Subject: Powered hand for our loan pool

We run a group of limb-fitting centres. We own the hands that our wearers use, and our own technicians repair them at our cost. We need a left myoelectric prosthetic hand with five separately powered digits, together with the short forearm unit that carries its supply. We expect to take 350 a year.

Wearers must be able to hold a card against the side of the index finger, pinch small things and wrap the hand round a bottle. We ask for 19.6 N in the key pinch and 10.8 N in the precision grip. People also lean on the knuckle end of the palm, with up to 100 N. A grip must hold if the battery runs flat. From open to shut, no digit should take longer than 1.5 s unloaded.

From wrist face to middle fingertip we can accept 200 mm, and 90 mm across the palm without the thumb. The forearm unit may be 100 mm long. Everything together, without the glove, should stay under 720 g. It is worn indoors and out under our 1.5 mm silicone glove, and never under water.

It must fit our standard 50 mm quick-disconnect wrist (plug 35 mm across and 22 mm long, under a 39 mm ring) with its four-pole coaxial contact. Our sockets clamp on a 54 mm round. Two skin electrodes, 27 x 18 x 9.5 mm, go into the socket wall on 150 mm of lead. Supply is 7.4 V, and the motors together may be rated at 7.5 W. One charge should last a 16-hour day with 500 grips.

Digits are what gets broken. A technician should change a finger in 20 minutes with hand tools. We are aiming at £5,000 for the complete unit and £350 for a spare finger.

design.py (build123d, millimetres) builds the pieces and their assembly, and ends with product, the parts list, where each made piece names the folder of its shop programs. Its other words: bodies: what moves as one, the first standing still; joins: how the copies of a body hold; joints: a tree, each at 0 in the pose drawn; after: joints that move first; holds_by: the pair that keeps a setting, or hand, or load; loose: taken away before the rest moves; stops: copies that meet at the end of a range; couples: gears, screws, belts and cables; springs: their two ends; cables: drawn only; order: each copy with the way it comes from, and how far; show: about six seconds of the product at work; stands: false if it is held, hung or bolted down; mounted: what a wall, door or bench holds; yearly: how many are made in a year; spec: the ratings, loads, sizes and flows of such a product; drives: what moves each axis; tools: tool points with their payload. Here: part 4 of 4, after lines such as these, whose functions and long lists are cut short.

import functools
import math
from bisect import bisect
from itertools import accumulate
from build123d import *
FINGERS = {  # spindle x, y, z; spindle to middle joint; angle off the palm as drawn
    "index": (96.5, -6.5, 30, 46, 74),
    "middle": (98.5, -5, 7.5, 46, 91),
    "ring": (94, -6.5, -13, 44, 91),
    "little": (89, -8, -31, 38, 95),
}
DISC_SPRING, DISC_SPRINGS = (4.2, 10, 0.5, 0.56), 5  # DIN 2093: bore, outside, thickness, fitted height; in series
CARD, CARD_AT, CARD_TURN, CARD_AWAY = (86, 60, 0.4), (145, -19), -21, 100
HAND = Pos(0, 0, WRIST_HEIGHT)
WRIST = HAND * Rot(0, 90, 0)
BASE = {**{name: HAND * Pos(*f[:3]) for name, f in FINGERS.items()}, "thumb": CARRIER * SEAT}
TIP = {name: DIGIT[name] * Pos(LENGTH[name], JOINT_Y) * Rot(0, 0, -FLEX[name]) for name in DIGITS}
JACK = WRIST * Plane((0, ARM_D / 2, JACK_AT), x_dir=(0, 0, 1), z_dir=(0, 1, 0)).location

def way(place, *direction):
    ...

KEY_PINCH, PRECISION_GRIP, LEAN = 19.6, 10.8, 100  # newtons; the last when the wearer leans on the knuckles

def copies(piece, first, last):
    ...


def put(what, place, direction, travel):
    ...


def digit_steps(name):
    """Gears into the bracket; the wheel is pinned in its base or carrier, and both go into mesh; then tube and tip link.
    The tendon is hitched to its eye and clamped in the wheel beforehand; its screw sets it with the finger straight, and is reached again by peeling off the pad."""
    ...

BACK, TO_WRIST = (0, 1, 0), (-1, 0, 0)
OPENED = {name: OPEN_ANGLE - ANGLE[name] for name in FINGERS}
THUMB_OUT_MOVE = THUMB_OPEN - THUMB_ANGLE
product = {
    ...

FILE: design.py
    "order": [
        *({"group": name, "steps": digit_steps(name)} for name in FINGERS),
        {"group": "thumb", "steps": [
            *digit_steps("thumb"), put("Thumb guard-1", BASE["thumb"], (0, -1, 0), 22), put("Guard screw-1", BASE["thumb"], (0, 0, 1), 8), put("Guard screw-2", BASE["thumb"], (0, 0, -1), 8),
            put("Pivot pin-1", HAND, (1, 0, 0), 10),
            {"group": "foot", "steps": [{"put": ["Thumb foot-1"]}, put("Insert-2", HAND, TO_WRIST, 7), put("Insert-10", HAND, BACK, 7)]}, put("@foot", HAND, TO_WRIST, 16),
            *(put(copy, HAND, TO_WRIST, 22) for copy in ("Friction washer-1", *copies("Disc spring", 1, DISC_SPRINGS)[::-1], "Pivot screw-1"))]},
        {"group": "knuckles", "steps": [
            {"put": ["Knuckle fairing-1"]}, put(copies("Insert", 5, 9), HAND, BACK, 7),
            *(put(f"@{name}", HAND, (1, 0, 0), 60) for name in FINGERS), put(copies("Finger screw", 1, 4), HAND, BACK, 22), put("@thumb", HAND, TO_WRIST, 70)]},
        {"group": "hand", "steps": [
            {"put": ["Chassis-1"]}, put(["Insert-1", "Insert-3", "Insert-4"], HAND, TO_WRIST, 7), put(["Switch-1", "Switch slider-1"], HAND, TO_WRIST, 8),
            put("@knuckles", HAND, (0, -1, 0), 50), put(copies("Frame screw", 1, 6), HAND, BACK, 20),
            put("Palm shell-1", HAND, (0, -1, 0), 30), put(copies("Palm screw", 1, 3), HAND, BACK, 20),
            put("Wrist collar-1", HAND, TO_WRIST, 10), put(["Wrist plug-1", "Wrist coupling-1"], HAND, TO_WRIST, 10), put(copies("Wrist screw", 1, 4), HAND, TO_WRIST, 45),
            put(["Coaxial plug-1", "Coaxial socket-1"], HAND, TO_WRIST, 30), put("Control board-1", HAND, BACK, 15), put(copies("Shell screw", 3, 5), HAND, BACK, 12),
            put("Back shell-1", HAND, BACK, 36), put(copies("Shell screw", 6, 8), HAND, BACK, 14), put("Back panel-1", HAND, BACK, 10), put(copies("Shell screw", 9, 10), HAND, BACK, 10)]},
        {"put": ["Forearm tube-1"]}, put("Charging socket-1", JACK, (0, 0, 1), 15), put("Socket nut-1", JACK, (0, 0, -1), 12), put("@hand", HAND, (1, 0, 0), 35),
        put(copies("Arm plug", 1, 4), HAND, TO_WRIST, 60), put(copies("Electrode", 1, 2), HAND, TO_WRIST, 30),
        {"group": "floor", "steps": [{"put": ["Socket floor-1"]}, put("Battery tape-1", HAND, (1, 0, 0), 25), put("Battery wrap-1", HAND, (1, 0, 0), 25),
                                     put("Battery-1", HAND, (1, 0, 0), 25), put("Floor grommet-1", HAND, BACK, 10), put("Floor grommet-2", HAND, (0, -1, 0), 10)]},
        put("@floor", HAND, TO_WRIST, 50), put("Shell screw-1", WRIST, (1, 0, 0), 10), put("Shell screw-2", WRIST, (-1, 0, 0), 10),
        put("Card-1", HAND, (1, 0, 0), CARD_AWAY),
    ],
    "show": [
        {"move": {"thumb": THUMB_OUT_MOVE, "card": CARD_AWAY}, "seconds": 0.7},
        {"move": OPENED, "seconds": 1},
        {"move": {"swivel": 45, "wrist": -40}, "seconds": 0.8},
        {"move": {"thumb": -14, "index": -22, "middle": -39}, "seconds": 0.6},
        {"move": {"thumb": THUMB_OUT_MOVE, **OPENED}, "seconds": 0.6},
        {"move": {"swivel": 0, "wrist": 0, "middle": 15, "ring": 15, "little": 10}, "seconds": 1.2},
        {"move": {name: 0 for name in FINGERS}, "seconds": 0.8},
        {"move": {"thumb": 0, "card": 0}, "seconds": 0.7},
    ],
    "stands": False,
    "mounted": ["Forearm tube-1"],  # the wearer's socket is clamped on its end, and comes off for the battery
    "spec": {"grams": 645, "volts": 7.4, "watts": 7.5,
             "loads": [{"on": "Thumb cap-1", "newtons": KEY_PINCH, "way": [0, 0, 1]}, {"on": "Tip pad-2", "newtons": PRECISION_GRIP, "way": way(TIP["middle"], 0, 1, 0)},
                       {"on": "Knuckle fairing-1", "newtons": LEAN, "way": [0, 1, 0]}]},
}
